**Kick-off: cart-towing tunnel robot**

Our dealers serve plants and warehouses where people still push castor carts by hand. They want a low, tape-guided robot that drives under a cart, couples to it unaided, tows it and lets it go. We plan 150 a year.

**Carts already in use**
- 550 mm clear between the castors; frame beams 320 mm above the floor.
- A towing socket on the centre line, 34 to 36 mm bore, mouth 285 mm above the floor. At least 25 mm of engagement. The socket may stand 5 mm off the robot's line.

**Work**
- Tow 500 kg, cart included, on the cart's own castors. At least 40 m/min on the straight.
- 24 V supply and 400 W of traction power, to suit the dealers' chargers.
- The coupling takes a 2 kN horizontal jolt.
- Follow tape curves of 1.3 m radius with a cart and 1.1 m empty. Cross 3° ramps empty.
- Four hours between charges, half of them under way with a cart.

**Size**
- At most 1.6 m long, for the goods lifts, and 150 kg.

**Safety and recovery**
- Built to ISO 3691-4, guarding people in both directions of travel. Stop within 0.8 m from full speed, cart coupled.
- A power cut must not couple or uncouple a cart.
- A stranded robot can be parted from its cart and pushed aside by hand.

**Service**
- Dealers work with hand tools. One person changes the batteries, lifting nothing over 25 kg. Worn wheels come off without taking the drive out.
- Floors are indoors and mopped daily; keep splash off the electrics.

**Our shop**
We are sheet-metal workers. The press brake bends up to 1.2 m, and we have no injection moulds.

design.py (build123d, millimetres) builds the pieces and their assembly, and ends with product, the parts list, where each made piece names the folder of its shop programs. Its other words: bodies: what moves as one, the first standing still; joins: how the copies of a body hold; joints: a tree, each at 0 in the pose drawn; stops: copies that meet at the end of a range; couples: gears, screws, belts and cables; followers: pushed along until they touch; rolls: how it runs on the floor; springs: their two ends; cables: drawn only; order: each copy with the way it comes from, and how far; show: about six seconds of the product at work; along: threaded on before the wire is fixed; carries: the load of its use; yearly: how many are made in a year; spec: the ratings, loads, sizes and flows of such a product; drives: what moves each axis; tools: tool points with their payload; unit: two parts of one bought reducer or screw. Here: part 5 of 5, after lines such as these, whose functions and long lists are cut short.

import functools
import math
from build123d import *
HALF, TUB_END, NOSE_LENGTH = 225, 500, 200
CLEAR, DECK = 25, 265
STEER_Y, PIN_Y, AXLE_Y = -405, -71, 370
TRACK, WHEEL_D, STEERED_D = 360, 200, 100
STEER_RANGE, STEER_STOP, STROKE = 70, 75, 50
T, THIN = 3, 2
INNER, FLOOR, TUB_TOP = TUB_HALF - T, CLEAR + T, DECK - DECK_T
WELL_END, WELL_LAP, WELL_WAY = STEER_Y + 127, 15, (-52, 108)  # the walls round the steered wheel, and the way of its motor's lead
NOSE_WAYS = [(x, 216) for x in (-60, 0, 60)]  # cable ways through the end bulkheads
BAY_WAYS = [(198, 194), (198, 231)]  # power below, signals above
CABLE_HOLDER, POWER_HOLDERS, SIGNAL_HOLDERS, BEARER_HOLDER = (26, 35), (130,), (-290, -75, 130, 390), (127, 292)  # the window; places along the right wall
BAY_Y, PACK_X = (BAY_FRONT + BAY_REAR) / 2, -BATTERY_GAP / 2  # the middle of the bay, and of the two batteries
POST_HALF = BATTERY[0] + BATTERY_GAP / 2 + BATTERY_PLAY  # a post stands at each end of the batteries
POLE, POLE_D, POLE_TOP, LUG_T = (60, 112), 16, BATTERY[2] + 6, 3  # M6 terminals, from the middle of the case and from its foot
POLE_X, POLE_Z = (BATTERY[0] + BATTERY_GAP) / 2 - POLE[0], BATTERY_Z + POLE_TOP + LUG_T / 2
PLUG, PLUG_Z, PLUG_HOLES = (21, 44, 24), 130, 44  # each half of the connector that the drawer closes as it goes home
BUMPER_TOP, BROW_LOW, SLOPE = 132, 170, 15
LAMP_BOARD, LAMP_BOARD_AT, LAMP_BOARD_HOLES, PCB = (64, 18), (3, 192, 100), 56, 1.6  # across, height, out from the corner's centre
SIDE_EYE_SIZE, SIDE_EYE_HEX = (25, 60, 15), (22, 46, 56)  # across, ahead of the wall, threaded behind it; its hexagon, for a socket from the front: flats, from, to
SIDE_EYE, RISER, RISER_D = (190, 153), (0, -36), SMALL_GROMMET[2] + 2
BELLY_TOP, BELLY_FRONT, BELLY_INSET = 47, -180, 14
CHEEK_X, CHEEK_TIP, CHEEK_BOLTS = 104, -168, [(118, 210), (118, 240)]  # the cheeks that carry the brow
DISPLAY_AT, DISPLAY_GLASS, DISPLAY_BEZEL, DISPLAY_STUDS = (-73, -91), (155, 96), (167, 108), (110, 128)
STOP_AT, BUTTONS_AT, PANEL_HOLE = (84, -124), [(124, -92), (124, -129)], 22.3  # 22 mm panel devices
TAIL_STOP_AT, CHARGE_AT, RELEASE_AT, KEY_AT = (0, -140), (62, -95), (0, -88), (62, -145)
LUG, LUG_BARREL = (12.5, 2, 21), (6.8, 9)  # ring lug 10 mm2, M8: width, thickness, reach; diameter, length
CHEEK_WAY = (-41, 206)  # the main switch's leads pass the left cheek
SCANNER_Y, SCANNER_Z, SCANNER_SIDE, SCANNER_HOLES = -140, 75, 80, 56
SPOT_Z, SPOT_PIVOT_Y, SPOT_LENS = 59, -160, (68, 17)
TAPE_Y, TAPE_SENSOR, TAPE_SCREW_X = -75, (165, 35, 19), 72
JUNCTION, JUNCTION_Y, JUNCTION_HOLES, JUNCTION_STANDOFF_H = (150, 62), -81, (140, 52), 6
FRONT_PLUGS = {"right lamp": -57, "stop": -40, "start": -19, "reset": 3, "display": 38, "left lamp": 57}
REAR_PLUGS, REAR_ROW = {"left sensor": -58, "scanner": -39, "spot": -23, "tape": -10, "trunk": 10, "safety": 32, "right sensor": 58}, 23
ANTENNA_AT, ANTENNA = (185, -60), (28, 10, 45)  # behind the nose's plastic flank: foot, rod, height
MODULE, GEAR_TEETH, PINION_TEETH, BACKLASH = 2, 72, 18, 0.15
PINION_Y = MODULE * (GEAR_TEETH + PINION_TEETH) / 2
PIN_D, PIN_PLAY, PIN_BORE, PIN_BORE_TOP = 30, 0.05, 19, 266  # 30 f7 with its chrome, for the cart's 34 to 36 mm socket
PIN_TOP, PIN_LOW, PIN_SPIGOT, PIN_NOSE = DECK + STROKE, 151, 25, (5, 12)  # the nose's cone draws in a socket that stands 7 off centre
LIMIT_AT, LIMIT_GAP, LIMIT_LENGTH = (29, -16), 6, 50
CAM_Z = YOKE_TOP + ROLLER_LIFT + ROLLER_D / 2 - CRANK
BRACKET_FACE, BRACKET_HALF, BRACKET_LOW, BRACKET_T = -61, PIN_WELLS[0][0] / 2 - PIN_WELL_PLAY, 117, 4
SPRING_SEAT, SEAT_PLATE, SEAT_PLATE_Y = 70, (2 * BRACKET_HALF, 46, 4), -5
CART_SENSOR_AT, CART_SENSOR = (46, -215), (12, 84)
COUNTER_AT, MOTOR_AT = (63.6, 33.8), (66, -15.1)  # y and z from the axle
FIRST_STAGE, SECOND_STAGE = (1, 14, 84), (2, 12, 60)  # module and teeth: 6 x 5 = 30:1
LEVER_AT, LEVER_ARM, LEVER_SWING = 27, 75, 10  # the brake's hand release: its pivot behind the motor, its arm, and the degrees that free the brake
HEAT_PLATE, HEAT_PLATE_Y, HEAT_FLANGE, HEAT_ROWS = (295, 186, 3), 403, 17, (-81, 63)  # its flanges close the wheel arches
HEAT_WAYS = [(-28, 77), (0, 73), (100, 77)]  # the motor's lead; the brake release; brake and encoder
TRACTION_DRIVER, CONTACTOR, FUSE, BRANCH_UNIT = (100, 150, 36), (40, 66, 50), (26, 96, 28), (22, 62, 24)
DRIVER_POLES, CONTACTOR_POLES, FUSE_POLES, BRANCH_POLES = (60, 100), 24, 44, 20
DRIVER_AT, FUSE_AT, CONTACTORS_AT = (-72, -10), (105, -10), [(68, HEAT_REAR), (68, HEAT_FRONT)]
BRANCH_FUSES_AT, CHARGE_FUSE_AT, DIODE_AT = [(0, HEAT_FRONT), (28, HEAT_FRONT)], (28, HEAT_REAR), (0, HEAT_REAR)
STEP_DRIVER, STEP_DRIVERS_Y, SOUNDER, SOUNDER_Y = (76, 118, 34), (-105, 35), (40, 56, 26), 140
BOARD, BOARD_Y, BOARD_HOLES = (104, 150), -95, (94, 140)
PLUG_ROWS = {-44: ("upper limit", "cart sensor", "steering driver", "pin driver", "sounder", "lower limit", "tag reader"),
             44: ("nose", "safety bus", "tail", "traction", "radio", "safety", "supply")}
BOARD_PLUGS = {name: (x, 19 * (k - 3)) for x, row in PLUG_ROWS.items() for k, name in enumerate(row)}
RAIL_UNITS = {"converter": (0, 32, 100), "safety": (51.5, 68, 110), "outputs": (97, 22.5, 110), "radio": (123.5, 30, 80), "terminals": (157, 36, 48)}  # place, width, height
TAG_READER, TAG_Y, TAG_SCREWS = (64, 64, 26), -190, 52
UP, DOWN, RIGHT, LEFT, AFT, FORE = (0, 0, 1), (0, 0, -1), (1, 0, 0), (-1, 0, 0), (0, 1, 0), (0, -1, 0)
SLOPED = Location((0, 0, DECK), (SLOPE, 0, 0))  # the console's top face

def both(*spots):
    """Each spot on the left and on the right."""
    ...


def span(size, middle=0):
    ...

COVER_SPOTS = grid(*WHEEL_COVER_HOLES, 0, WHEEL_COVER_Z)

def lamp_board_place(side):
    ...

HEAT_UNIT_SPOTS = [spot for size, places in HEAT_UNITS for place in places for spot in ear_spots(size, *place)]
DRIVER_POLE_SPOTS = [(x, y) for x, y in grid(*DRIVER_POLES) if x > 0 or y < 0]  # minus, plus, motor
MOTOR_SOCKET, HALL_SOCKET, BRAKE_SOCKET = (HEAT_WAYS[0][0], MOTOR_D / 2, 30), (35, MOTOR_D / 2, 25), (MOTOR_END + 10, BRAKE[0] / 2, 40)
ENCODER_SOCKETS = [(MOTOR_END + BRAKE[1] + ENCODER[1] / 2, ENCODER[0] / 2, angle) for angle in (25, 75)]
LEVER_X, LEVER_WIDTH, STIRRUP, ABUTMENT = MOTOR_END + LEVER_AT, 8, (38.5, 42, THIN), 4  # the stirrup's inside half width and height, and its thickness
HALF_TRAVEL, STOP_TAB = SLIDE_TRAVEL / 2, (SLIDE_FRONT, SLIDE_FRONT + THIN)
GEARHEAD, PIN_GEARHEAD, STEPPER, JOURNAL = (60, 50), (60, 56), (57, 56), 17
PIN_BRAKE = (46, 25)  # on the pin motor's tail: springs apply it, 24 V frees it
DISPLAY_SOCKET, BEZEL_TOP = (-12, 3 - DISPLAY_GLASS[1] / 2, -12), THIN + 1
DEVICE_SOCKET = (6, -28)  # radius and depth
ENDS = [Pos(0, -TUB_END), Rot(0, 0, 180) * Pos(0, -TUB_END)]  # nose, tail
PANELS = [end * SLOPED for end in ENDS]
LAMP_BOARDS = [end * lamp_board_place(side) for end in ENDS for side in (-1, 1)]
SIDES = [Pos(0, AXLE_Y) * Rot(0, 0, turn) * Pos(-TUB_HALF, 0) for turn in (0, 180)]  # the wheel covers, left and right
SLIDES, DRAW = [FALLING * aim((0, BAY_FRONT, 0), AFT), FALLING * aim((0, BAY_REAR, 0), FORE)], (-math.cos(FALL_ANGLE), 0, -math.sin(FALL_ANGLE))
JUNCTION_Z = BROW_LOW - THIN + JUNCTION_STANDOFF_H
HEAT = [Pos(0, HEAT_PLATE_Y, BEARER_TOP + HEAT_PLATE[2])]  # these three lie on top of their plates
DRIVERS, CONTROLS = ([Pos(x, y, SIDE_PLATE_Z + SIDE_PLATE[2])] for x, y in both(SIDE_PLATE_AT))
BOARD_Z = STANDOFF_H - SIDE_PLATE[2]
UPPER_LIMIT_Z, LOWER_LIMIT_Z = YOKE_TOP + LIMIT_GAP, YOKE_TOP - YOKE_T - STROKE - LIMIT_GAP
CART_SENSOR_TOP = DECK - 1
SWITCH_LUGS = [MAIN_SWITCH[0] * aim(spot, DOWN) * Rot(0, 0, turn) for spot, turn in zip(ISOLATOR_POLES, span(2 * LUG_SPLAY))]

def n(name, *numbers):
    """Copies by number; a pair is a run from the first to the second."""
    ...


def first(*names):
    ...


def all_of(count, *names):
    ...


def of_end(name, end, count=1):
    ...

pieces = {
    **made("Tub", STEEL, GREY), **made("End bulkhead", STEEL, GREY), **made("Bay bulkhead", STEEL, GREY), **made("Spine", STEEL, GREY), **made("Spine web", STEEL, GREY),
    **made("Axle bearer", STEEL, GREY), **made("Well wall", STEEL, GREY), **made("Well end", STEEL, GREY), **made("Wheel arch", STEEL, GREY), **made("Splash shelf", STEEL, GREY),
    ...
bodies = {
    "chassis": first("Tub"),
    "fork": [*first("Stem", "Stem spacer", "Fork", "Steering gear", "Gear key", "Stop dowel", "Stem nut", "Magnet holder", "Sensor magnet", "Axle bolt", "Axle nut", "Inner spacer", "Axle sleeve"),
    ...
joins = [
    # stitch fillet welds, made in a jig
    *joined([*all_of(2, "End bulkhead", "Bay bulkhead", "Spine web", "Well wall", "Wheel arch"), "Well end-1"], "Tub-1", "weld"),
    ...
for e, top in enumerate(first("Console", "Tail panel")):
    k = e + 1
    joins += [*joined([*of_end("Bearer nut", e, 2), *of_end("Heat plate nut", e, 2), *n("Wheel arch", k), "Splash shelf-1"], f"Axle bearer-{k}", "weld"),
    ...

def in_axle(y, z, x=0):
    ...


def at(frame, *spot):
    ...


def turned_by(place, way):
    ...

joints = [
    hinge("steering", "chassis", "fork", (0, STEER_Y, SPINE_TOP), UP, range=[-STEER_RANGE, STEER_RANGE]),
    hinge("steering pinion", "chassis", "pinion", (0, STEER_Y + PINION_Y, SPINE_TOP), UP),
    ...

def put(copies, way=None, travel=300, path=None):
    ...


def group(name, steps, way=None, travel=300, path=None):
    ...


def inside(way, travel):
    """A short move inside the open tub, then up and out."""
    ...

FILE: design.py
def end_steps(e):
    """The nose (0) or the tail (1), from the belly plate up."""
    k, top = e + 1, first("Console", "Tail panel")[e]
    out, back = turned_by(ENDS[e], FORE), turned_by(ENDS[e], AFT)
    over, under = turned_by(PANELS[e], UP), turned_by(PANELS[e], DOWN)
    sides = [turned_by(ENDS[e], way) for way in (LEFT, RIGHT)]
    behind = [turned_by(place, DOWN) for place in LAMP_BOARDS[2 * e:2 * e + 2]]
    mine = lambda name, count=1: of_end(name, e, count)
    stand = [put(mine("Scanner stand")), put(mine("Scanner") + mine("Scanner status field"), UP), put(mine("Scanner screw", 4), DOWN), put(mine("Spot lamp"), out),
             *[put(screw, way) for screw, way in zip(mine("Spot lamp screw", 2), sides)]]
    belly = [put(mine("Belly plate")), put(mine("Chin nut", 2), back), put(mine("Stand nut", 4), DOWN), put(mine("Tape sensor"), DOWN), put(mine("Tape sensor screw", 2), UP),
             *group(f"scanner {k}", stand, UP), put(mine("Stand screw", 4), UP), put(mine("Chin"), out), put(mine("Chin screw", 2), out)]
    bumper = [put(mine("Bumper")), put(mine("Left vent"), path=[[30 * v for v in behind[0]], [0, 0, -200]]), put(mine("Right vent"), path=[[30 * v for v in behind[1]], [0, 0, -200]]),
              put(mine("Slot floor"), UP), put(mine("Slot grommet", 2)[0], UP), put(mine("Scanner pocket"), DOWN), put(mine("Bumper screw", 6), UP), put(mine("Bumper nut", 6), DOWN)]
    roof = [put(mine("Slot roof")), put(mine("Slot grommet", 2)[1], UP), put(mine("Trim nut", 2), path=inside(back, 15)), put(mine("Junction standoff", 4), DOWN), put(mine("Junction board"), UP), put(mine("Junction screw", 4), UP),
            put(mine("Brow trim"), out), put(mine("Trim screw", 2), out)]
    shell = [put(mine("Brow"))]
    for side, name in enumerate(("Left lens", "Right lens")):
        way_in = [[40 * v for v in behind[side]], [0, 0, -200]]
        shell += [put(mine(name), path=way_in), put(n("Lamp board", 2 * e + side + 1), path=way_in), put(of_end("Lamp board screw", 2 * e + side, 2), path=way_in)]
    plate = [put(top), put(mine("Panel stud", 6), over), put(mine("Panel nut", 4), path=[[15 * v for v in out], [0, 0, -200]]), put(mine("Stop button") + mine("Stop button head"), over)]
    if e:
        plate += [put("Main switch-1", under), put(n("Main switch screw", (1, 4)), over), put(n("Switch lug", 1, 2), under), put(n("Switch nut", 1, 2), under),
                  put("Recovery key switch-1", over), put(first("Charge socket", "Charge cap"), over), put(first("Brake release", "Brake release handle"), over), put(n("Ring nut", (4, 7)), under)]
    else:
        roof += [put("Antenna-1", UP)]
        plate += [*[put(n("Push button", b) + n("Push button cap", b), over) for b in (1, 2)], put(n("Display stud", (1, 4)), over), put(first("Display", "Display glass"), under), put(n("Display nut", (1, 4)), under),
                  put(n("Ring nut", (1, 3)), under)]
    return [put(mine("End grommet", 3), out), *group(f"belly {k}", belly, out), put(mine("Belly screw", 2), out), *group(f"bumper {k}", bumper, UP), put(mine("Slot floor screw", 2), out),
            put(mine("Side sensor", 2), out),
            *group(f"roof {k}", roof, UP), put(mine("Roof screw", 2), out), put(mine("Left cheek") + mine("Right cheek"), UP), put(mine("Cheek screw", 4), out), *[put("Cheek grommet-1", sides[0])] * e,
            *group(f"brow {k}", [*shell, *group(f"panel {k}", plate, over), put(mine("Brow nut", 6), under)], UP), put(mine("Panel screw", 4), path=inside(back, 35))]


def bulkhead_steps(e):
    return group(f"bulkhead {e + 1}", [put(n("End bulkhead", e + 1)), put(of_end("Bulkhead nut", e, 10), (AFT, FORE)[e])], (FORE, AFT)[e])


def bay_wall_steps(e):
    way = (FORE, AFT)[e]
    return group(f"bay wall {e + 1}", [put(n("Bay bulkhead", e + 1)), put(of_end("Slide nut", e, 3), way)], way, 600)


def cover_nut_steps(e):
    """The lower nuts come through the axle's well, the upper ones over the wheel arch."""
    paths = [[(15, 0, 0), (0, 0, -100)] if z < WHEEL_D / 2 else [(30, 0, 0), (0, 0, 35), (0, -y / 2, 0), (0, 0, 100)] for y, z in COVER_SPOTS]
    return [put(nut, path=[turned_by(SIDES[e], move) for move in path]) for nut, path in zip(of_end("Wheel cover nut", e, 4), paths)]


def bearer_steps(e):
    nuts = [put(of_end(name, e, count), path=[[0, 0, z], [60 - 120 * e, 0, 0]]) for name, count, z in (("Bearer nut", 2, 10), ("Heat plate nut", 2, -10))]
    return group(f"bearer {e + 1}", [put(n("Axle bearer", e + 1)), *nuts], AFT)


def side_steps(e):
    """A drive wheel goes on through the left (0) or the right (1) side wall."""
    k, way = e + 1, (LEFT, RIGHT)[e]
    return [put(n("Drive hub", k) + n("Drive tyre", k), way), put(n("Hub washer", k), way), put(n("Hub nut", k), way), put(n("Wheel cover", k), way), put(of_end("Wheel cover screw", e, 4), way)]


def slide_steps(e):
    return [put(n("Slide cabinet rail", e + 1) + n("Slide middle rail", e + 1), DRAW, 500), put(of_end("Slide screw", e, 3), path=inside((AFT, FORE)[e], 45))]


def latch_steps(e):
    """The inner parts come down between the tub's lip and the battery."""
    k, travels = e + 1, {"Latch nut": 30, "Latch tongue": 24, "Tongue screw": 22}
    return [put(n("Latch housing", k) + n("Latch plug", k), LEFT), *[put(n(name, k), path=[[travel, 0, 0], [0, 30 - 60 * e, 0], [0, 0, 300]]) for name, travel in travels.items()]]


frame_steps = [
    put("Tub-1"), put(n("Deck nut", (1, 12)), path=[[0, 0, -20], [0, 1100, 0]]), *bay_wall_steps(0), *bay_wall_steps(1),
    put(n("Lifting nut", 1, 2), path=[[0, 0, -20], [0, -200, 0]]), put(n("Lifting nut", 3, 4), path=[[0, 0, -20], [0, 200, 0]]), put(n("Tag plate nut", (1, 4)), UP),
    *group("spine", [put("Spine-1"), put(n("Spine nut", (1, 4)), DOWN), put(n("Stop post", 1, 2), UP)], FORE, 600), put("Well end-1", FORE, 400), put(all_of(2, "Spine web", "Well wall"), UP), *bulkhead_steps(0),
    *bearer_steps(0), *bearer_steps(1), put(n("Wheel arch", 1, 2), AFT), put("Splash shelf-1", AFT), *bulkhead_steps(1),
    put(n("Skid nut", 1, 2), path=inside(UP, 20)), put(n("Plug stud", 1, 2), path=inside(LEFT, 40)),
    put(n("Floor standoff", (1, 8)), DOWN), *cover_nut_steps(0), *cover_nut_steps(1),
    put(n("Bay grommet", 1, 2), path=[[0, -30, 0], [-40, 0, 0], [0, 0, 300]]), put(n("Bay grommet", 3, 4), path=[[0, -30, 0], [-40, 0, 0], [0, 0, 300]]), put("Well grommet-1", path=[[0, 30, 0], [-50, 0, 0], [0, 0, 300]]),
    put(n("Skid", 1, 2), DOWN), put(n("Skid washer", 1, 2), DOWN), put(n("Skid screw", 1, 2), DOWN), *slide_steps(0), *slide_steps(1),
    put("Battery plug-1", LEFT, 500), put(n("Plug bush", 1, 2), LEFT, 500), put(n("Plug nut", 1, 2), LEFT, 500),
]
axle_steps = [put([*first("Transaxle case", "Differential", "Countershaft", "Drive motor stator", "Drive motor rotor", "Drive brake", "Brake lever", "Drive encoder", "Left half shaft", "Right half shaft"),
                   *all_of(4, "Axle bearing outer ring", "Axle bearing inner ring"), *n("Axle seal", 1, 2)]), put(n("Hub key", 1, 2), AFT)]
saddle_steps = [step for e in (0, 1) for step in group(f"saddle {e + 1}", [put(n("Saddle", e + 1)), put(of_end("Saddle dowel", e, 2), UP)], UP)]
cap_steps = [step for e in (0, 1) for step in group(f"saddle cap {e + 1}", [put(n("Saddle", e + 3)), put(n("Saddle liner", e + 1), UP)], DOWN)]
steered_steps = [put([*first("Steered hub", "Steered tyre", "Inner spacer"), *all_of(2, "Wheel bearing outer ring", "Wheel bearing inner ring")]), put("Axle sleeve-1", LEFT), put("Outer spacer-1", LEFT), put("Outer spacer-2", RIGHT)]
fork_steps = [put("Stem-1"), put("Magnet holder-1", UP), put("Sensor magnet-1", UP), put("Fork-1", DOWN), put(n("Fork screw", (1, 4)), DOWN), *group("steered wheel", steered_steps, DOWN),
              put("Axle bolt-1", RIGHT), put("Axle nut-1", LEFT)]
column_steps = [put("Steering housing-1"), put(first("Stem bearing outer ring", "Stem bearing inner ring"), DOWN), put("Stem seal-1", DOWN), *group("fork", fork_steps, DOWN),
                put("Stem spacer-1", UP), put(n("Stem bearing outer ring", 2) + n("Stem bearing inner ring", 2), UP), put("Gear key-1", RIGHT)]
steering_steps = [
    *group("steering column", column_steps, DOWN), put(n("Steering housing screw", (1, 4)), UP),
    *group("steering motor", [put(first("Steering motor", "Steering motor shaft")), put("Pinion key-1", RIGHT)], DOWN), put(n("Steering motor screw", (1, 4)), UP),
    *group("steering gear", [put("Steering gear-1"), put("Stop dowel-1", DOWN)], UP), put("Stem nut-1", UP), put("Pinion-1", UP), put("Pinion washer-1", UP), put("Pinion screw-1", UP),
    *group("gear cover", [put("Gear cover-1"), put("Angle sensor-1", UP), put(n("Angle sensor screw", 1, 2), UP)], path=[[0, 0, 28], [0, 10, 0], [0, 0, 300]]), put(n("Cover screw", (1, 4)), UP),
]
lift_steps = [put("Pin bracket-1"), put(n("Pin bracket nut", 1, 2), path=[[0, 0, -10], [0, 100, 0]]), put(first("Pin motor", "Pin motor shaft"), FORE), put(n("Pin motor screw", (1, 4)), AFT), put("Cam key-1", RIGHT),
              *group("cam", [put("Cam-1"), put(first("Roller stud", "Roller"), AFT), put("Roller nut-1", FORE)], AFT), put("Cam set screw-1", LEFT)]
seat_steps = [put("Spring seat-1"), put("Spring rod-1", UP), put("Spring rod screw-1", DOWN), put("Limit switch-2", DOWN), put("Limit switch nut-3", UP), put("Limit switch nut-4", DOWN), put("Pin spring-1", UP)]
pin_steps = [put("Pin housing-1"), put("Pin bush-2", DOWN), put("Bush spacer-1", DOWN), put("Pin bush-1", DOWN), put("Wiper-1", UP), put(n("Pin housing dowel", 1, 2), DOWN),
             put("Limit switch-1", UP), put("Limit switch nut-1", UP), put("Limit switch nut-2", DOWN), put("Tow pin-1", UP), *group("yoke", [put("Yoke-1"), put("Pin buffer-1", UP)], DOWN), put("Yoke circlip-1", DOWN),
             put(n("Guide rod", 1, 2), DOWN), put(n("Guide rod screw", 1, 2), UP), *group("spring seat", seat_steps, DOWN), put(n("Spring seat screw", 1, 2), DOWN),
             *group("pin drive", lift_steps, FORE), put(n("Pin bracket screw", 1, 2), UP)]
heat_steps = [put("Heat plate-1"), put(n("Power unit nut", (1, len(HEAT_UNIT_SPOTS))), DOWN), put(n("Heat plate grommet", (1, 3)), UP),
              put([*first("Traction driver", "Fuse", "Charge fuse", "Charge diode"), *all_of(2, "Contactor", "Branch fuse")], UP), put(n("Power unit screw", (1, len(HEAT_UNIT_SPOTS))), UP)]
control_steps = [put("Control plate-1"), put(n("Board standoff", (1, 4)) + n("Rail nut", 1, 2), DOWN), put("Controller board-1", UP), put("Board cover-1", UP), put(n("Board screw", (1, 4)), UP), put("Rail-1", UP), put(n("Rail screw", 1, 2), UP),
                 *[put(copy, AFT) for copy in first("Converter", "Safety controller", "Safety output module", "Radio", "Terminals")]]
rail_steps = [step for e, way in enumerate((FORE, AFT)) for step in (put(of_end("Drawer rail stud", e, 3), path=inside([-v for v in way], 20)), put(n("Slide drawer rail", e + 1) + n("Slide catch", e + 1), way), put(of_end("Drawer rail nut", e, 3), way))]
support_steps = [put("Support bracket-1"), put("Support roller-1", DOWN), put("Support pin-1", FORE), put("Support pin nut-1", AFT)]
post_steps = [put("Battery post-1", UP), *group("socket post", [put("Battery post-2"), put(n("Socket stud", 1, 2), LEFT), put("Battery socket-1", RIGHT), put(n("Socket nut", 1, 2), RIGHT)], UP)]
drawer_steps = [put("Tray-1"), put(n("Tray nut", (1, 4)), RIGHT, 500), put(all_of(4, "Tray stud", "Battery stop"), DOWN), put("Strap rod nut-1", DOWN), put(n("Support stud", 1, 2), UP), *rail_steps,
                *group("support", support_steps, DOWN), put(n("Support nut", 1, 2), DOWN), *post_steps, put(n("Strap nut", (1, 4)), UP),
                put("Battery-1", UP), put("Battery-2", UP), put(["Link fuse-1", *n("Battery lug", 1, 2)], UP), put(n("Pole screw", (1, 4)), UP),
                put("Strap rod-1", UP), *group("strap", [put("Battery strap-1"), put(n("Strap pad", 1, 2), DOWN)], UP), put("Strap knob-1", UP),
                put("Battery door-1", LEFT), put(n("Drawer screw", (1, 4)), LEFT)]
order = [
    *frame_steps,
    *group("drive axle", axle_steps + saddle_steps, DOWN), *cap_steps, put(n("Saddle washer", (1, 4)), DOWN), put(n("Saddle bolt", (1, 4)), DOWN), *side_steps(0), *side_steps(1),
    *steering_steps,
    *group("tag reader", [put("Tag plate-1"), put("Tag reader-1", UP), put(n("Tag reader screw", (1, 4)), DOWN)], DOWN), put(n("Tag plate screw", (1, 4)), DOWN),
    put("Cart sensor-1", UP), put("Cart sensor nut-1", UP), put("Cart sensor nut-3", UP), put("Cart sensor nut-2", path=[[0, 0, -20], [-CART_SENSOR_AT[0], 0, 0], [0, 0, 200]]),
    *group("pin unit", pin_steps, UP), put(n("Pin housing screw", (1, 4)), UP),
    *group("heat plate", heat_steps, path=[[0, 0, 4], [0, -22, 0], [0, 0, 300]]), put(n("Heat plate screw", (1, 4)), UP),
    *group("driver plate", [put("Driver plate-1"), put(n("Driver nut", (1, 6)), DOWN), put([*n("Stepper driver", 1, 2), "Sounder-1"], UP), put(n("Driver screw", (1, 6)), UP)], UP),
    *group("control plate", control_steps, UP), put(n("Plate screw", (1, 8)), UP),
    *end_steps(0), *end_steps(1), put(n("Cable holder", (1, 5)), path=inside(LEFT, 25)), put("Cable holder-6", path=[[0, 0, 20], [0, 12, 0], [0, 0, 300]]),
    *group("battery drawer", drawer_steps, DRAW, 500), *latch_steps(0), *latch_steps(1),
    *group("front deck", [put("Front deck-1"), put(first("Pin seal", "Sensor seal"), DOWN)], UP), put("Rear deck-1", UP), put(n("Deck screw", (1, 12)) + n("Lifting plug", (1, 4)), UP),
]

# ---- Wiring
# The two batteries in series, joined by the 80 A link fuse, give 24 V through the drawer connector, the 50 A fuse and the main switch. Drive and logic rail are off with that switch, charger or none.
#   Drive rail, 24 V 50 A, 10 mm2: through both contactors in series to the traction driver, and by a 10 A fuse beside them and the terminals to both stepper drivers.
#   Logic rail, 24 V 4 A: by a 10 A fuse, the terminals and the converter to the safety controller and the controller board; each board makes its own 5 V and 3.3 V.
#   Charge branch, 25 A, 4 mm2: from the capped socket by the diode, which keeps its contacts dead, and a 32 A fuse to the batteries' side of the main switch. Up to each branch fuse the lead is 10 mm2.
#   Minus: the leads of the batteries, the terminals and the charge socket meet on the traction driver's minus stud.
# Drive motor (50 A peak) and its Hall sensors: the traction driver, which hangs on the board's CAN bus.
# Steering motor and pin motor (4.2 A each): a stepper driver each, by a four-core cable; step, direction and enable come from the board.
#   The pin's driver frees its motor's brake (0.3 A) only while it holds the motor, so a stop button, a power cut or the key let go leaves the pin where it is.
# Limit switches and cart sensor: the board's inputs. Safety controller, tag reader and radio: its CAN plugs. Sounder: its output. The radio's antenna stands behind the nose's plastic flank.
# Nose and tail: scanner, tape sensor, side sensors, lamps, spot lamp, display and buttons plug into a junction board, whose trunk carries 24 V and CAN to the controller board.
# Safety controller. In: two channels from each scanner and stop button, the reset button, the recovery key and the charge socket's pilot (all on plain copper across the junction
#   boards, and by the yellow cables), the contactors' mirror contacts, the switch on the brake's hand release, and the pin's two ends: 16 of 20.
#   Its monitor takes both channels of encoder and angle sensor, each by a lead of its own, and stops the robot if a pair disagrees; the board reads speed and angle from it by CAN.
#   Its 8 outputs: the brake's coil 2 (1 A; the traction driver has no lead to it), the driver's safe torque off 2, the contactors 2, SAFE and HALT to the board 2.
#   The output module's 14: FIELD1 to FIELD4 of each scanner 8, TEST1 and TEST2 of each stop button 4, spare 2. These cores of the nose's and the tail's cable loop on to it from the controller.
#   A scanner's trip stops the robot on the driver's ramp, which the encoder must confirm; then torque goes off and the brake falls in. A stop button also drops the contactors,
#   and only the wired reset button re-arms it. The field sets follow speed, direction, steering angle and pin: narrow at 0.3 m/s for going under a cart, wide with one coupled.
#   With the pilot closed or the brake released by hand the drive stays without torque.
# Towing, with the pin up: 50 degrees of lock (a radius of 1 m at the steered wheel), and beyond 15 degrees 0.3 m/s and 0.1 m/s2; the safety controller watches all three.
#   That takes 230 N of the 360 N that the inner wheel's grip allows. The full 70 degrees are for running empty.
# Recovery: the handle on the tail frees the brake without power. While the key beside it is held, the contactors close with the drive's torque off, and the pin goes down;
#   with flat batteries the charger feeds that, through the main switch.
# The leads' own plugs, their lugs except those at the batteries and the main switch, and the ties that bundle them every 150 mm, are left undrawn
BEND, MAIN_D = 3.5, 7  # bend radius in diameters; 10 mm2 cores


def cable(d, *corners, colour="black", frame=Location(), on="chassis", ends=None):
    """A cable in straight runs from corner to corner. It lies on one body; its ends may be fast to two others."""
    points = [(frame * Pos(corner)).position for corner in corners]
    ways = [(b - a).normalized() for a, b in zip(points, points[1:])]
    through = [(points[0], ways[0])]
    for corner, a, b in zip(points[1:], ways, ways[1:]):
        reach = BEND * d * math.tan(math.radians(a.get_angle(b)) / 2)
        through += [(corner - a * reach, a), (corner + b * reach, b)] if reach > 0.1 else [(corner, b)]
    through += [(points[-1], ways[-1])]
    start, end = ends or (on, on)
    holders = [start, *[on] * (len(through) - 2), end]
    return {"d": d, "finish": f"{colour} rubber", "through": [[body, [round(v, 2) for v in spot], [round(v, 4) for v in way]] for body, (spot, way) in zip(holders, through)]}


def way_through(way, dx, dz, *ys):
    """Corners in line with a place in a grommet."""
    return [(way[0] + dx, y, way[1] + dz) for y in ys]


def through_plate(k, dx, *zs, dy=0):
    """Corners in line with a place in a grommet of the heat plate."""
    return [(HEAT_WAYS[k][0] + dx, HEAT_PLATE_Y + HEAT_WAYS[k][1] + dy, z) for z in zs]


def from_plug(name, height):
    """From a plug of the controller board straight up."""
    x, y, z = at(CONTROLS[0], BOARD_PLUGS[name][0], BOARD_Y + BOARD_PLUGS[name][1], BOARD_Z + PCB)
    return [(x, y, z), (x, y, height)]


def along_spine(name, *ys):
    """From an inner plug into the bundle that runs aft beside the spine."""
    height = LANE_TOP - LANE_PITCH * PLUG_ROWS[min(PLUG_ROWS)].index(name)
    start, corner = from_plug(name, height)
    return [start, corner, *[(LANE_X, y, height) for y in (corner[1] + 25, *ys)]]


def down_to(unit, x, dy, height):
    """Down onto the top of a unit on the rail."""
    place, _, high = RAIL_UNITS[unit]
    spot = at(CONTROLS[0], x, place + dy, 4 + high)
    return [(*spot[:2], height), spot]


def up_from(*where):
    return down_to(*where)[::-1]


def from_safety(x, dx, dz, y):
    """From the safety controller aft along the signal way."""
    return [*up_from("safety", x, 22, SIGNAL_WAY[1] + dz), *way_through(SIGNAL_WAY, dx, dz, -100, y)]


def to_terminals(x, dx, dz, y):
    """Forward along the power way to the terminals."""
    return [*way_through(POWER_WAY, dx, dz, y, -70), *down_to("terminals", x, 0, POWER_WAY[1] + dz)]


def down_to_driver(k, x, height):
    spot = at(DRIVERS[0], x, STEP_DRIVERS_Y[k] + 33, STEP_DRIVER[2] + 3)
    return [(*spot[:2], height), spot]


def poles(size, pitch, place):
    """The front and the rear terminal of a unit on the heat plate."""
    return [at(HEAT[0], place[0], place[1] + y, size[2] - 2) for y in span(pitch)]


def to_motor(socket, straight):
    """Squarely into a socket of the drive motor, its brake or its encoder."""
    x, r, angle = socket
    return [in_axle(MOTOR_AT[0] + out * math.sin(math.radians(angle)), MOTOR_AT[1] + out * math.cos(math.radians(angle)), x) for out in (r + 4 + straight, r + 4)]


def from_junction(end, name, dx, dz, y):
    """From a rear plug of a junction board into the tub: at the tail through the middle grommet, at the nose past the steering gear."""
    x, way = REAR_PLUGS[name], NOSE_WAYS[2 - end]
    return [at(ENDS[end], *spot) for spot in (rear_plug(name), (x, REAR_PLUG_Y, way[1] + dz), *way_through(way, dx, dz, -15, y))]


def rear_plug(name):
    return REAR_PLUGS[name], REAR_PLUG_Y, JUNCTION_Z + PCB


def into_front_plug(name, y, z):
    return [(FRONT_PLUGS[name], y, z), (FRONT_PLUGS[name], JUNCTION_FRONT - 14, LEAD_Z), (FRONT_PLUGS[name], JUNCTION_FRONT + 8, JUNCTION_Z + PCB + 2.5)]


def from_device(spot, straight):
    """Out of the socket of a panel device, toward the panel's lower edge."""
    return [at(SLOPED, spot[0], spot[1] - DEVICE_SOCKET[0] - out, DEVICE_SOCKET[1]) for out in (0, straight)]


def behind_panel(spot, dx, radius):
    """A power terminal at the back of a device in the tail panel."""
    return at(PANELS[1], spot[0] + dx, spot[1] + math.sqrt(radius ** 2 - dx ** 2), -30)


def to_main_switch(k, y):
    """From the tub through the bulkhead and the cheek into a lug."""
    x, z, offset = NOSE_WAYS[2][0], NOSE_WAYS[2][1] + 4, span(9)[k]
    (reach, barrel), aft = (LUG[2], LUG_BARREL[0] / 2), TUB_END - CHEEK_WAY[0] - offset
    return [(x + offset, y, z), (x + offset, aft, z), (CHEEK_X, aft, CHEEK_WAY[1] + offset / 3), at(SWITCH_LUGS[k], reach, 0, barrel)]


def end_cables(frame):
    """The leads that nose and tail have in common."""
    rise = lambda name, dx, dy, low, high: [*[(RISER[0] + dx, RISER[1] + dy, z) for z in (low, high)], (*rear_plug(name)[:2], high), rear_plug(name)]
    lamp = lambda side: [at(lamp_board_place(side), 0, 0, z) for z in (0, -22)]
    leads = [(5, (0, SCANNER_Y + SCANNER_SIDE / 2 + 4, SCANNER_Z + 10), *rise("scanner", -4.5, -2, SCANNER_Z + 10, 199)),
             (4, (0, TAPE_Y, BELLY_TOP + T), (0, TAPE_Y, 70), *rise("tape", 4.2, 3, 70, 205)),
             (4, (20, SPOT_PIVOT_Y + 22, SPOT_Z), (20, -70, SPOT_Z), *rise("spot", -2, 5, SPOT_Z, 207)),
             (4, *lamp(-1), (-120, -172, 198), *into_front_plug("left lamp", -169, 195)), (4, *lamp(1), (122, -180, 179), *into_front_plug("right lamp", -180, 179))]
    for (x, z), way, name in zip(both(SIDE_EYE), NOSE_WAYS[::2], ("left sensor", "right sensor")):
        leads += [(4, (x, SIDE_EYE_SIZE[2] - THIN, z), (x, 27, z), (x, 29, 220), (0.6 * x, 34, 212), *way_through(way, 0, -7.5, 18, -12), (*rear_plug(name)[:2], way[1] - 7.5), rear_plug(name))]
    return [cable(*lead, frame=frame) for lead in leads]


LANE_X, LANE_TOP, LANE_PITCH = 79, 114, 6
POWER_WAY, SIGNAL_WAY = BAY_WAYS
JUNCTION_FRONT, REAR_PLUG_Y, LEAD_Z = JUNCTION_Y - JUNCTION[1] / 2, JUNCTION_Y + REAR_ROW, JUNCTION_Z + PCB + 3.5
FRONT_POLE_Y = BAY_Y - POLE[1]
SOCKET_X, PLUG_X, (SOCKET_END, PLUG_END) = PACK_X + POST_HALF + T + 4.5, INNER - PLUG[0] + 5, span(PLUG[1], BAY_Y)
FUSE_IN, FUSE_OUT = poles(FUSE, FUSE_POLES, FUSE_AT)
(FIRST_OUT, FIRST_IN), (SECOND_OUT, SECOND_IN) = (poles(CONTACTOR, CONTACTOR_POLES, place) for place in CONTACTORS_AT)
(LOGIC_OUT, LOGIC_IN), (STEPPERS_OUT, STEPPERS_IN), (CHARGE_IN, CHARGE_OUT), (DIODE_OUT, DIODE_IN) = (poles(BRANCH_UNIT, BRANCH_POLES, place) for place in (*BRANCH_FUSES_AT, CHARGE_FUSE_AT, DIODE_AT))
DRIVER_MINUS, DRIVER_PLUS, DRIVER_MOTOR = (at(HEAT[0] * Pos(*DRIVER_AT), *spot, TRACTION_DRIVER[2] - 1) for spot in DRIVER_POLE_SPOTS)
DRIVER_FRONT, DRIVER_REAR = span(TRACTION_DRIVER[1] - 22, HEAT_PLATE_Y + DRIVER_AT[1])
COILS = [at(HEAT[0], x + CONTACTOR[0] / 2, y, 35) for x, y in CONTACTORS_AT]
LIMIT_X, LIMIT_Y = LIMIT_AT[0], PIN_Y + LIMIT_AT[1]
HOLDER_X = BEARER_HOLDER[0]
PIN_SOCKET = 0, PIN_Y + BRACKET_FACE - PIN_GEARHEAD[1] - STEPPER[1] / 2, CAM_Z - STEPPER[0] / 2 - 4
PIN_BRAKE_SOCKET = 0, PIN_SOCKET[1] - (STEPPER[1] + PIN_BRAKE[1]) / 2, CAM_Z - PIN_BRAKE[0] / 2 - 4
LEVER_END = in_axle(MOTOR_AT[0], MOTOR_AT[1] + LEVER_ARM, LEVER_X)

cables = [
    # batteries to the drawer connector, and on to the drives
    cable(MAIN_D, (PACK_X + POLE_X + 8, FRONT_POLE_Y, POLE_Z), (SOCKET_X, FRONT_POLE_Y, POLE_Z), (SOCKET_X, 56, 226), (SOCKET_X, 49, PLUG_Z + 5), (SOCKET_X, SOCKET_END, PLUG_Z + 5), colour="red", on="drawer"),
    cable(MAIN_D, (PACK_X + 6 - POLE_X, FRONT_POLE_Y - 5, POLE_Z), (-11, -18, POLE_Z), (SOCKET_X, -19, 239), (SOCKET_X, 51, PLUG_Z - 5), (SOCKET_X, SOCKET_END, PLUG_Z - 5), on="drawer"),
    cable(MAIN_D, (PLUG_X, PLUG_END, PLUG_Z - 5), (PLUG_X, 176, PLUG_Z - 5), *way_through(POWER_WAY, 4.5, -4, 240, 296), (150, 298, 203), (100, 298, 204), (105, 345, 226), FUSE_IN, colour="red"),
    cable(MAIN_D, (PLUG_X, PLUG_END, PLUG_Z + 5), (PLUG_X, 165, PLUG_Z + 5), *way_through(POWER_WAY, -4.5, -4, 228, 288), (150, 288, 206), (69, 291, 203), (-56, 315, 246), DRIVER_MINUS),
    cable(MAIN_D, FUSE_OUT, (103, 445, 227), *to_main_switch(0, 478), colour="red"),
    cable(MAIN_D, FIRST_IN, (61, 458, 248), *to_main_switch(1, 486), colour="red"),
    cable(MAIN_D, FIRST_OUT, SECOND_IN, colour="red"),
    cable(MAIN_D, SECOND_OUT, (40, 344, 249), (-10, 343, 234), DRIVER_PLUS, colour="red"),
    # fused branches
    cable(MAIN_D, FIRST_IN, (48, 425, 252), (16, 400, 238), LOGIC_IN, colour="red"),
    cable(MAIN_D, SECOND_OUT, (40, 362, 250), STEPPERS_IN, colour="red"),
    cable(MAIN_D, FUSE_OUT, (100, 392, 231), (42, 392, 234), CHARGE_OUT, colour="red"),
    cable(5, CHARGE_IN, DIODE_OUT, colour="red"),
    cable(5, behind_panel(CHARGE_AT, -4.5, 10), *way_through(NOSE_WAYS[0], 4.5, 3.5, 525, 488), (-45, 468, 245), (-15, 450, 240), DIODE_IN, colour="red"),
    cable(5, behind_panel(CHARGE_AT, 4.5, 10), *way_through(NOSE_WAYS[0], -4.5, 3.5, 525, 482), (-88, 462, 232), DRIVER_MINUS),
    cable(5, STEPPERS_OUT, (STEPPERS_OUT[0], 300, 220), (145, 300, 215), *to_terminals(40, 6, 5.5, 298), colour="red"),
    cable(5, LOGIC_OUT, (LOGIC_OUT[0], 292, 219), (145, 292, 217), *to_terminals(27, 0, 8, 291), colour="red"),
    cable(5, DRIVER_MINUS, (-90, 300, 234), (0, 283, 222), (145, 284, 214), *to_terminals(14, -6, 5.5, 285)),
    # drive motor, encoder, brake and its hand release
    cable(9, DRIVER_MOTOR, *through_plate(0, -2.8, DRIVER_MOTOR[2] + 7, 166), *to_motor(MOTOR_SOCKET, 12), colour="orange"),
    cable(4, (-26, DRIVER_REAR, 214), *through_plate(0, 5, 214, 176), (0, 484, 176), *to_motor(HALL_SOCKET, 40), colour="grey"),
    cable(4, *from_safety(38.5, -1.5, 1, 440), (120, 468, 232), *through_plate(2, 0, 232, 172, dy=-5), *to_motor(ENCODER_SOCKETS[0], 45), colour="yellow"),
    cable(4, *from_safety(4, -3.5, -8.5, 447), *through_plate(2, -3.5, 224, 170), *to_motor(BRAKE_SOCKET, 20), colour="yellow"),
    cable(4, *from_safety(17, 2, -9, 463), *through_plate(2, 3.5, 221, 125), *to_motor(ENCODER_SOCKETS[1], 16), colour="yellow"),
    cable(5, *[at(PANELS[1], RELEASE_AT[0], RELEASE_AT[1] + out, DEVICE_SOCKET[1]) for out in (4, 9)], *way_through(NOSE_WAYS[1], 0, -3, 522), *through_plate(1, 0, NOSE_WAYS[1][1] - 3, LEVER_END[2]), (16, *LEVER_END[1:]), LEVER_END,
          ends=("release handle", "brake lever")),
    # the signal way through the battery bay
    cable(7, *from_junction(1, "trunk", -4.5, 5, 22), (50, 474, 243), (149, 470, 246), *way_through(SIGNAL_WAY, 7, 4, 448, -331), *from_plug("tail", SIGNAL_WAY[1] + 4)[::-1], colour="violet"),

    cable(6, *from_safety(32, 7.5, -4, 480), (151, 484, 246), (37, 484, 252), *from_junction(1, "safety", 5, 5, 21)[::-1], colour="yellow"),
    cable(5, *from_plug("traction", SIGNAL_WAY[1] + 9), *way_through(SIGNAL_WAY, 0, 9, -314, 286), (100, 280, 247), (-50, 275, 225), (-50, 300, 208), (-50, DRIVER_FRONT, 208), colour="violet"),
    cable(4, *from_safety(-32, -6, 7, 281), (100, 275, 242), (-85, 272, 215), (-90, 305, 208), (-90, DRIVER_FRONT, 208), colour="yellow"),
    *[cable(4, *from_safety(x, dx, dz, coil[1]), (HOLDER_X, *coil[1:]), coil, colour="yellow") for x, dx, dz, coil in ((-9, -8, -4.5, COILS[0]), (-20, -9, 1.5, COILS[1]))],
    # the rail and the board
    cable(6, *up_from("terminals", -40, -8, 174), *down_to("converter", -40, 5, 177)),
    cable(5, *from_plug("supply", 162), *down_to("converter", 33, 4, 162)),
    cable(4, *up_from("converter", 10, 10, 172), *down_to("safety", 10, -10, 172)),
    cable(4, *from_plug("safety", 172), *down_to("safety", 25, -22, 172), colour="grey"),
    cable(4, *from_plug("radio", 184), *down_to("radio", 42, 0, 184), colour="violet"),
    cable(7, *from_junction(0, "trunk", -4.5, 5, 20), (100, -452, 215), (140, -445, 208), *from_plug("nose", 205)[::-1], colour="violet"),
    cable(6, *from_junction(0, "safety", 5, 5, 17), (105, -465, 238), (112, -400, 225), *down_to("safety", -22, -22, 205), colour="yellow"),
    cable(4, *from_plug("safety bus", 196), (170, -395, 196), *down_to("safety", 30, -10, 196), colour="violet"),
    cable(4, *up_from("safety", -22, -22, 174), *down_to("outputs", -28, 0, 174), colour="yellow"),
    cable(4, *up_from("safety", 32, 22, 168), *down_to("outputs", 23, 6, 168), colour="yellow"),
    cable(4, *up_from("converter", -12, 5, 184), *down_to("outputs", -15, 0, 184)),
    cable(4, (16.5, STEER_Y - 4, 243), (80, STEER_Y - 4, 243), (149, -330, 238), *down_to("safety", 5, -22, 235), colour="yellow"),
    cable(4, (16.5, STEER_Y + 4, 243), (70, STEER_Y + 15, 243), *down_to("safety", -5, -22, 235), colour="yellow"),
    cable(3, *[at(ENDS[0], *spot) for spot in ((ANTENNA_AT[0] - ANTENNA[0] / 2, ANTENNA_AT[1], BROW_LOW + 3), (125, -128, 175), (85, -140, 174), (82, -60, 200), *way_through(NOSE_WAYS[2], 7.5, -3, -17, 13))],
          (100, -480, 196), (95, -440, 195), (88, -200, 195), *down_to("radio", -25, 0, 195)),
    # the bundle beside the spine
    cable(5, *along_spine("tag reader", -250), (72, TAG_Y, CLEAR + 16), (TAG_READER[0] / 2 + 4, TAG_Y, CLEAR + 16), colour="violet"),
    cable(4, *along_spine("lower limit", -185), (35, -146, 35), (LIMIT_X, LIMIT_Y, 34), (LIMIT_X, LIMIT_Y, LOWER_LIMIT_Z - LIMIT_LENGTH), colour="grey"),
    cable(4, *along_spine("sounder", -150), *[at(DRIVERS[0], 0, SOUNDER_Y, z) for z in (52, SOUNDER[2])], colour="grey"),
    cable(4, *along_spine("pin driver", -196), *down_to_driver(1, 24, 96), colour="grey"),
    cable(4, *along_spine("steering driver", -240), (-115, -240, 102), *down_to_driver(0, 24, 102), colour="grey"),
    cable(4, *along_spine("cart sensor", CART_SENSOR_AT[1]), *[(*CART_SENSOR_AT, z) for z in (LANE_TOP - LANE_PITCH, CART_SENSOR_TOP - CART_SENSOR[1])], colour="grey"),
    cable(4, *along_spine("upper limit", LIMIT_Y), (LANE_X, LIMIT_Y, 242), (LIMIT_X, LIMIT_Y, 242), (LIMIT_X, LIMIT_Y, UPPER_LIMIT_Z + LIMIT_LENGTH), colour="grey"),
    # stepper supplies and motors
    *[cable(6, at(CONTROLS[0], -45, RAIL_UNITS["terminals"][0] + dy, z), *[at(DRIVERS[0], x, v, z) for x, v in ((61, RAIL_UNITS["terminals"][0] + dy), (61, y), (STEP_DRIVER[0] / 2, y))])
      for y, dy, z in zip(STEP_DRIVERS_Y, (-2, -12), (12, 20))],
    cable(5, (-STEPPER[0] / 2 - 4, STEER_Y + PINION_Y, WELL_WAY[1]), *way_through(WELL_WAY, 0, 0, STEER_Y + PINION_Y, -252), (-160, -252, 110), *down_to_driver(0, -20, 108)),
    cable(5, PIN_SOCKET, (*PIN_SOCKET[:2], 96), (-100, -222, 98), *down_to_driver(1, -20, 96)),
    cable(4, PIN_BRAKE_SOCKET, (*PIN_BRAKE_SOCKET[:2], 84), (-100, -244, 84), *down_to_driver(1, 2, 91), colour="grey"),
    # nose and tail
    *end_cables(ENDS[0]), *end_cables(ENDS[1]),
    cable(4, *from_device(STOP_AT, 52), *into_front_plug("stop", -168, 188), colour="yellow", frame=ENDS[0]),
    cable(5, *[at(SLOPED * Pos(*DISPLAY_AT, -THIN), DISPLAY_SOCKET[0], DISPLAY_SOCKET[1] - out, DISPLAY_SOCKET[2]) for out in (4, 30)], *into_front_plug("display", -164, 203), colour="violet", frame=ENDS[0]),
    cable(4, *from_device(BUTTONS_AT[0], 5), (130, -119, 179), (118, -170, 176), *into_front_plug("reset", -160, 177), colour="yellow", frame=ENDS[0]),
    cable(4, *from_device(BUTTONS_AT[1], 52), *into_front_plug("start", -173, 183), colour="grey", frame=ENDS[0]),
    # at the tail, the recovery key and the pilot take the plugs of the two buttons
    cable(4, *from_device(TAIL_STOP_AT, 44), *into_front_plug("stop", -174, 187), colour="yellow", frame=ENDS[1]),
    cable(4, *from_device(KEY_AT, 33), *into_front_plug("reset", -166, 180), colour="yellow", frame=ENDS[1]),
    cable(4, *from_device(CHARGE_AT, 12), (35, -125, 205), (30, -160, 204), *into_front_plug("start", -160, 200), colour="yellow", frame=ENDS[1]),
]

product = {
    "name": "Tunnel cart-towing robot",
    "yearly": 150,
    "pieces": pieces,
    "bodies": bodies,
    "joins": joins,
    "joints": joints,
    "couples": [
        {"follows": "steering pinion", "drive": "steering", "ratio": -GEAR_TEETH / PINION_TEETH, "between": first("Pinion", "Steering gear")},
        {"follows": "left wheel", "drive": "drive axle", "ratio": 1, "between": first("Left half shaft", "Differential"), "unit": True},
        {"follows": "right wheel", "drive": "drive axle", "ratio": 1, "between": first("Right half shaft", "Differential"), "unit": True},
        {"follows": "countershaft", "drive": "drive axle", "ratio": -SECOND_STAGE[2] / SECOND_STAGE[1], "between": first("Countershaft", "Differential"), "unit": True},
        {"follows": "drive rotor", "drive": "countershaft", "ratio": -FIRST_STAGE[2] / FIRST_STAGE[1], "between": first("Drive motor rotor", "Countershaft"), "unit": True},
        {"follows": "brake lever", "drive": "brake release", "ratio": LEVER_SWING / 90, "cable": True},
    ],
    # The robot stops under the cart's socket, and the spring lifts the pin as fast as the roller lets it. A pin that is held back and then slips free lands on its buffer, clear of the roller.
    "followers": [{"joint": "tow pin", "between": first("Yoke", "Roller"), "toward": 1}],
    "stops": [{"joint": "tow pin", "at": 0, "between": first("Pin buffer", "Pin housing")},
              *[{"joint": name, "at": HALF_TRAVEL, "between": n("Slide middle rail", k) + n("Slide cabinet rail", k)} for k, name in enumerate(("front slide", "rear slide"), 1)],
              {"joint": "drawer", "at": HALF_TRAVEL, "between": first("Slide catch", "Slide middle rail")}],
    "springs": [{"copy": "Pin spring-1", "from": ["chassis", [0, PIN_Y, SPRING_SEAT]], "to": ["tow pin", [0, PIN_Y, PIN_BORE_TOP]]}],
    "rolls": {"along": list(FORE), "wheels": [["left wheel", "Drive tyre-1"], ["right wheel", "Drive tyre-2"], ["steered wheel", "Steered tyre-1"]], "driven_by": "left wheel"},
    "drives": [
        # 400 W at 2200 rpm is 1.74 N m; 30:1 at 90 % shares 47 N m between the wheels
        {"joint": "drive axle", "by": first("Drive motor stator", "Drive motor rotor"), "rated": 47, "peak": 90, "speed": 432, "brake": True},
        # 0.85 N m at 200 rpm through 5:1 and 4:1 at 88 %
        {"joint": "steering", "by": first("Steering motor", "Steering motor shaft"), "rated": 15, "peak": 21, "speed": 60},
        {"joint": "pin cam", "by": first("Pin motor", "Pin motor shaft"), "rated": 13, "peak": 19, "speed": 90, "brake": True},
    ],
    "tools": [{"on": "Tow pin-1", "at": [0, PIN_Y, PIN_TOP - 20], "payload_kg": 0}],  # rated to tow 500 kg, which rolls on its own castors and puts no weight on the pin
    "carries": [{"on": ["Tow pin-1"], "newtons": 310, "way": list(AFT)}],  # the wheels' pull for a 500 kg cart and the robot, at 0.3 m/s2 and a rolling resistance of 0.02; 250 N of it pass the pin
    "cables": cables,
    "order": order,
    "show": [
        {"move": {"pin cam": 180}, "seconds": 1},
        {"move": {"drive axle": 240}, "seconds": 1},
        {"move": {"pin cam": 360}, "seconds": 1},
        {"light": True, "move": {"drive axle": 660}, "seconds": 1.2},
        {"move": {"steering": 45}, "seconds": 0.6},
        {"move": {"steering": -45}, "seconds": 0.9},
        {"move": {"steering": 0, "pin cam": 540}, "seconds": 1},
        {"move": {"drive axle": 900}, "seconds": 0.8},
    ],
    "spec": {
        "work": [{"drive": "pin cam", "by": "motor", "out": "tow pin", "travel": STROKE, "newtons": 100, "rated": 13000}],  # friction in socket, bushes and wiper, with the cart at rest against the pin
        "size": [2 * HALF, 2 * (TUB_END + NOSE_LENGTH), PIN_TOP],
        "grams": 120000,
        "volts": 24, "watts": 400,
        "loads": [{"on": "Tow pin-1", "newtons": 2000, "way": list(AFT), "at": [0, PIN_Y, PIN_TOP - 20]}],
    },
}
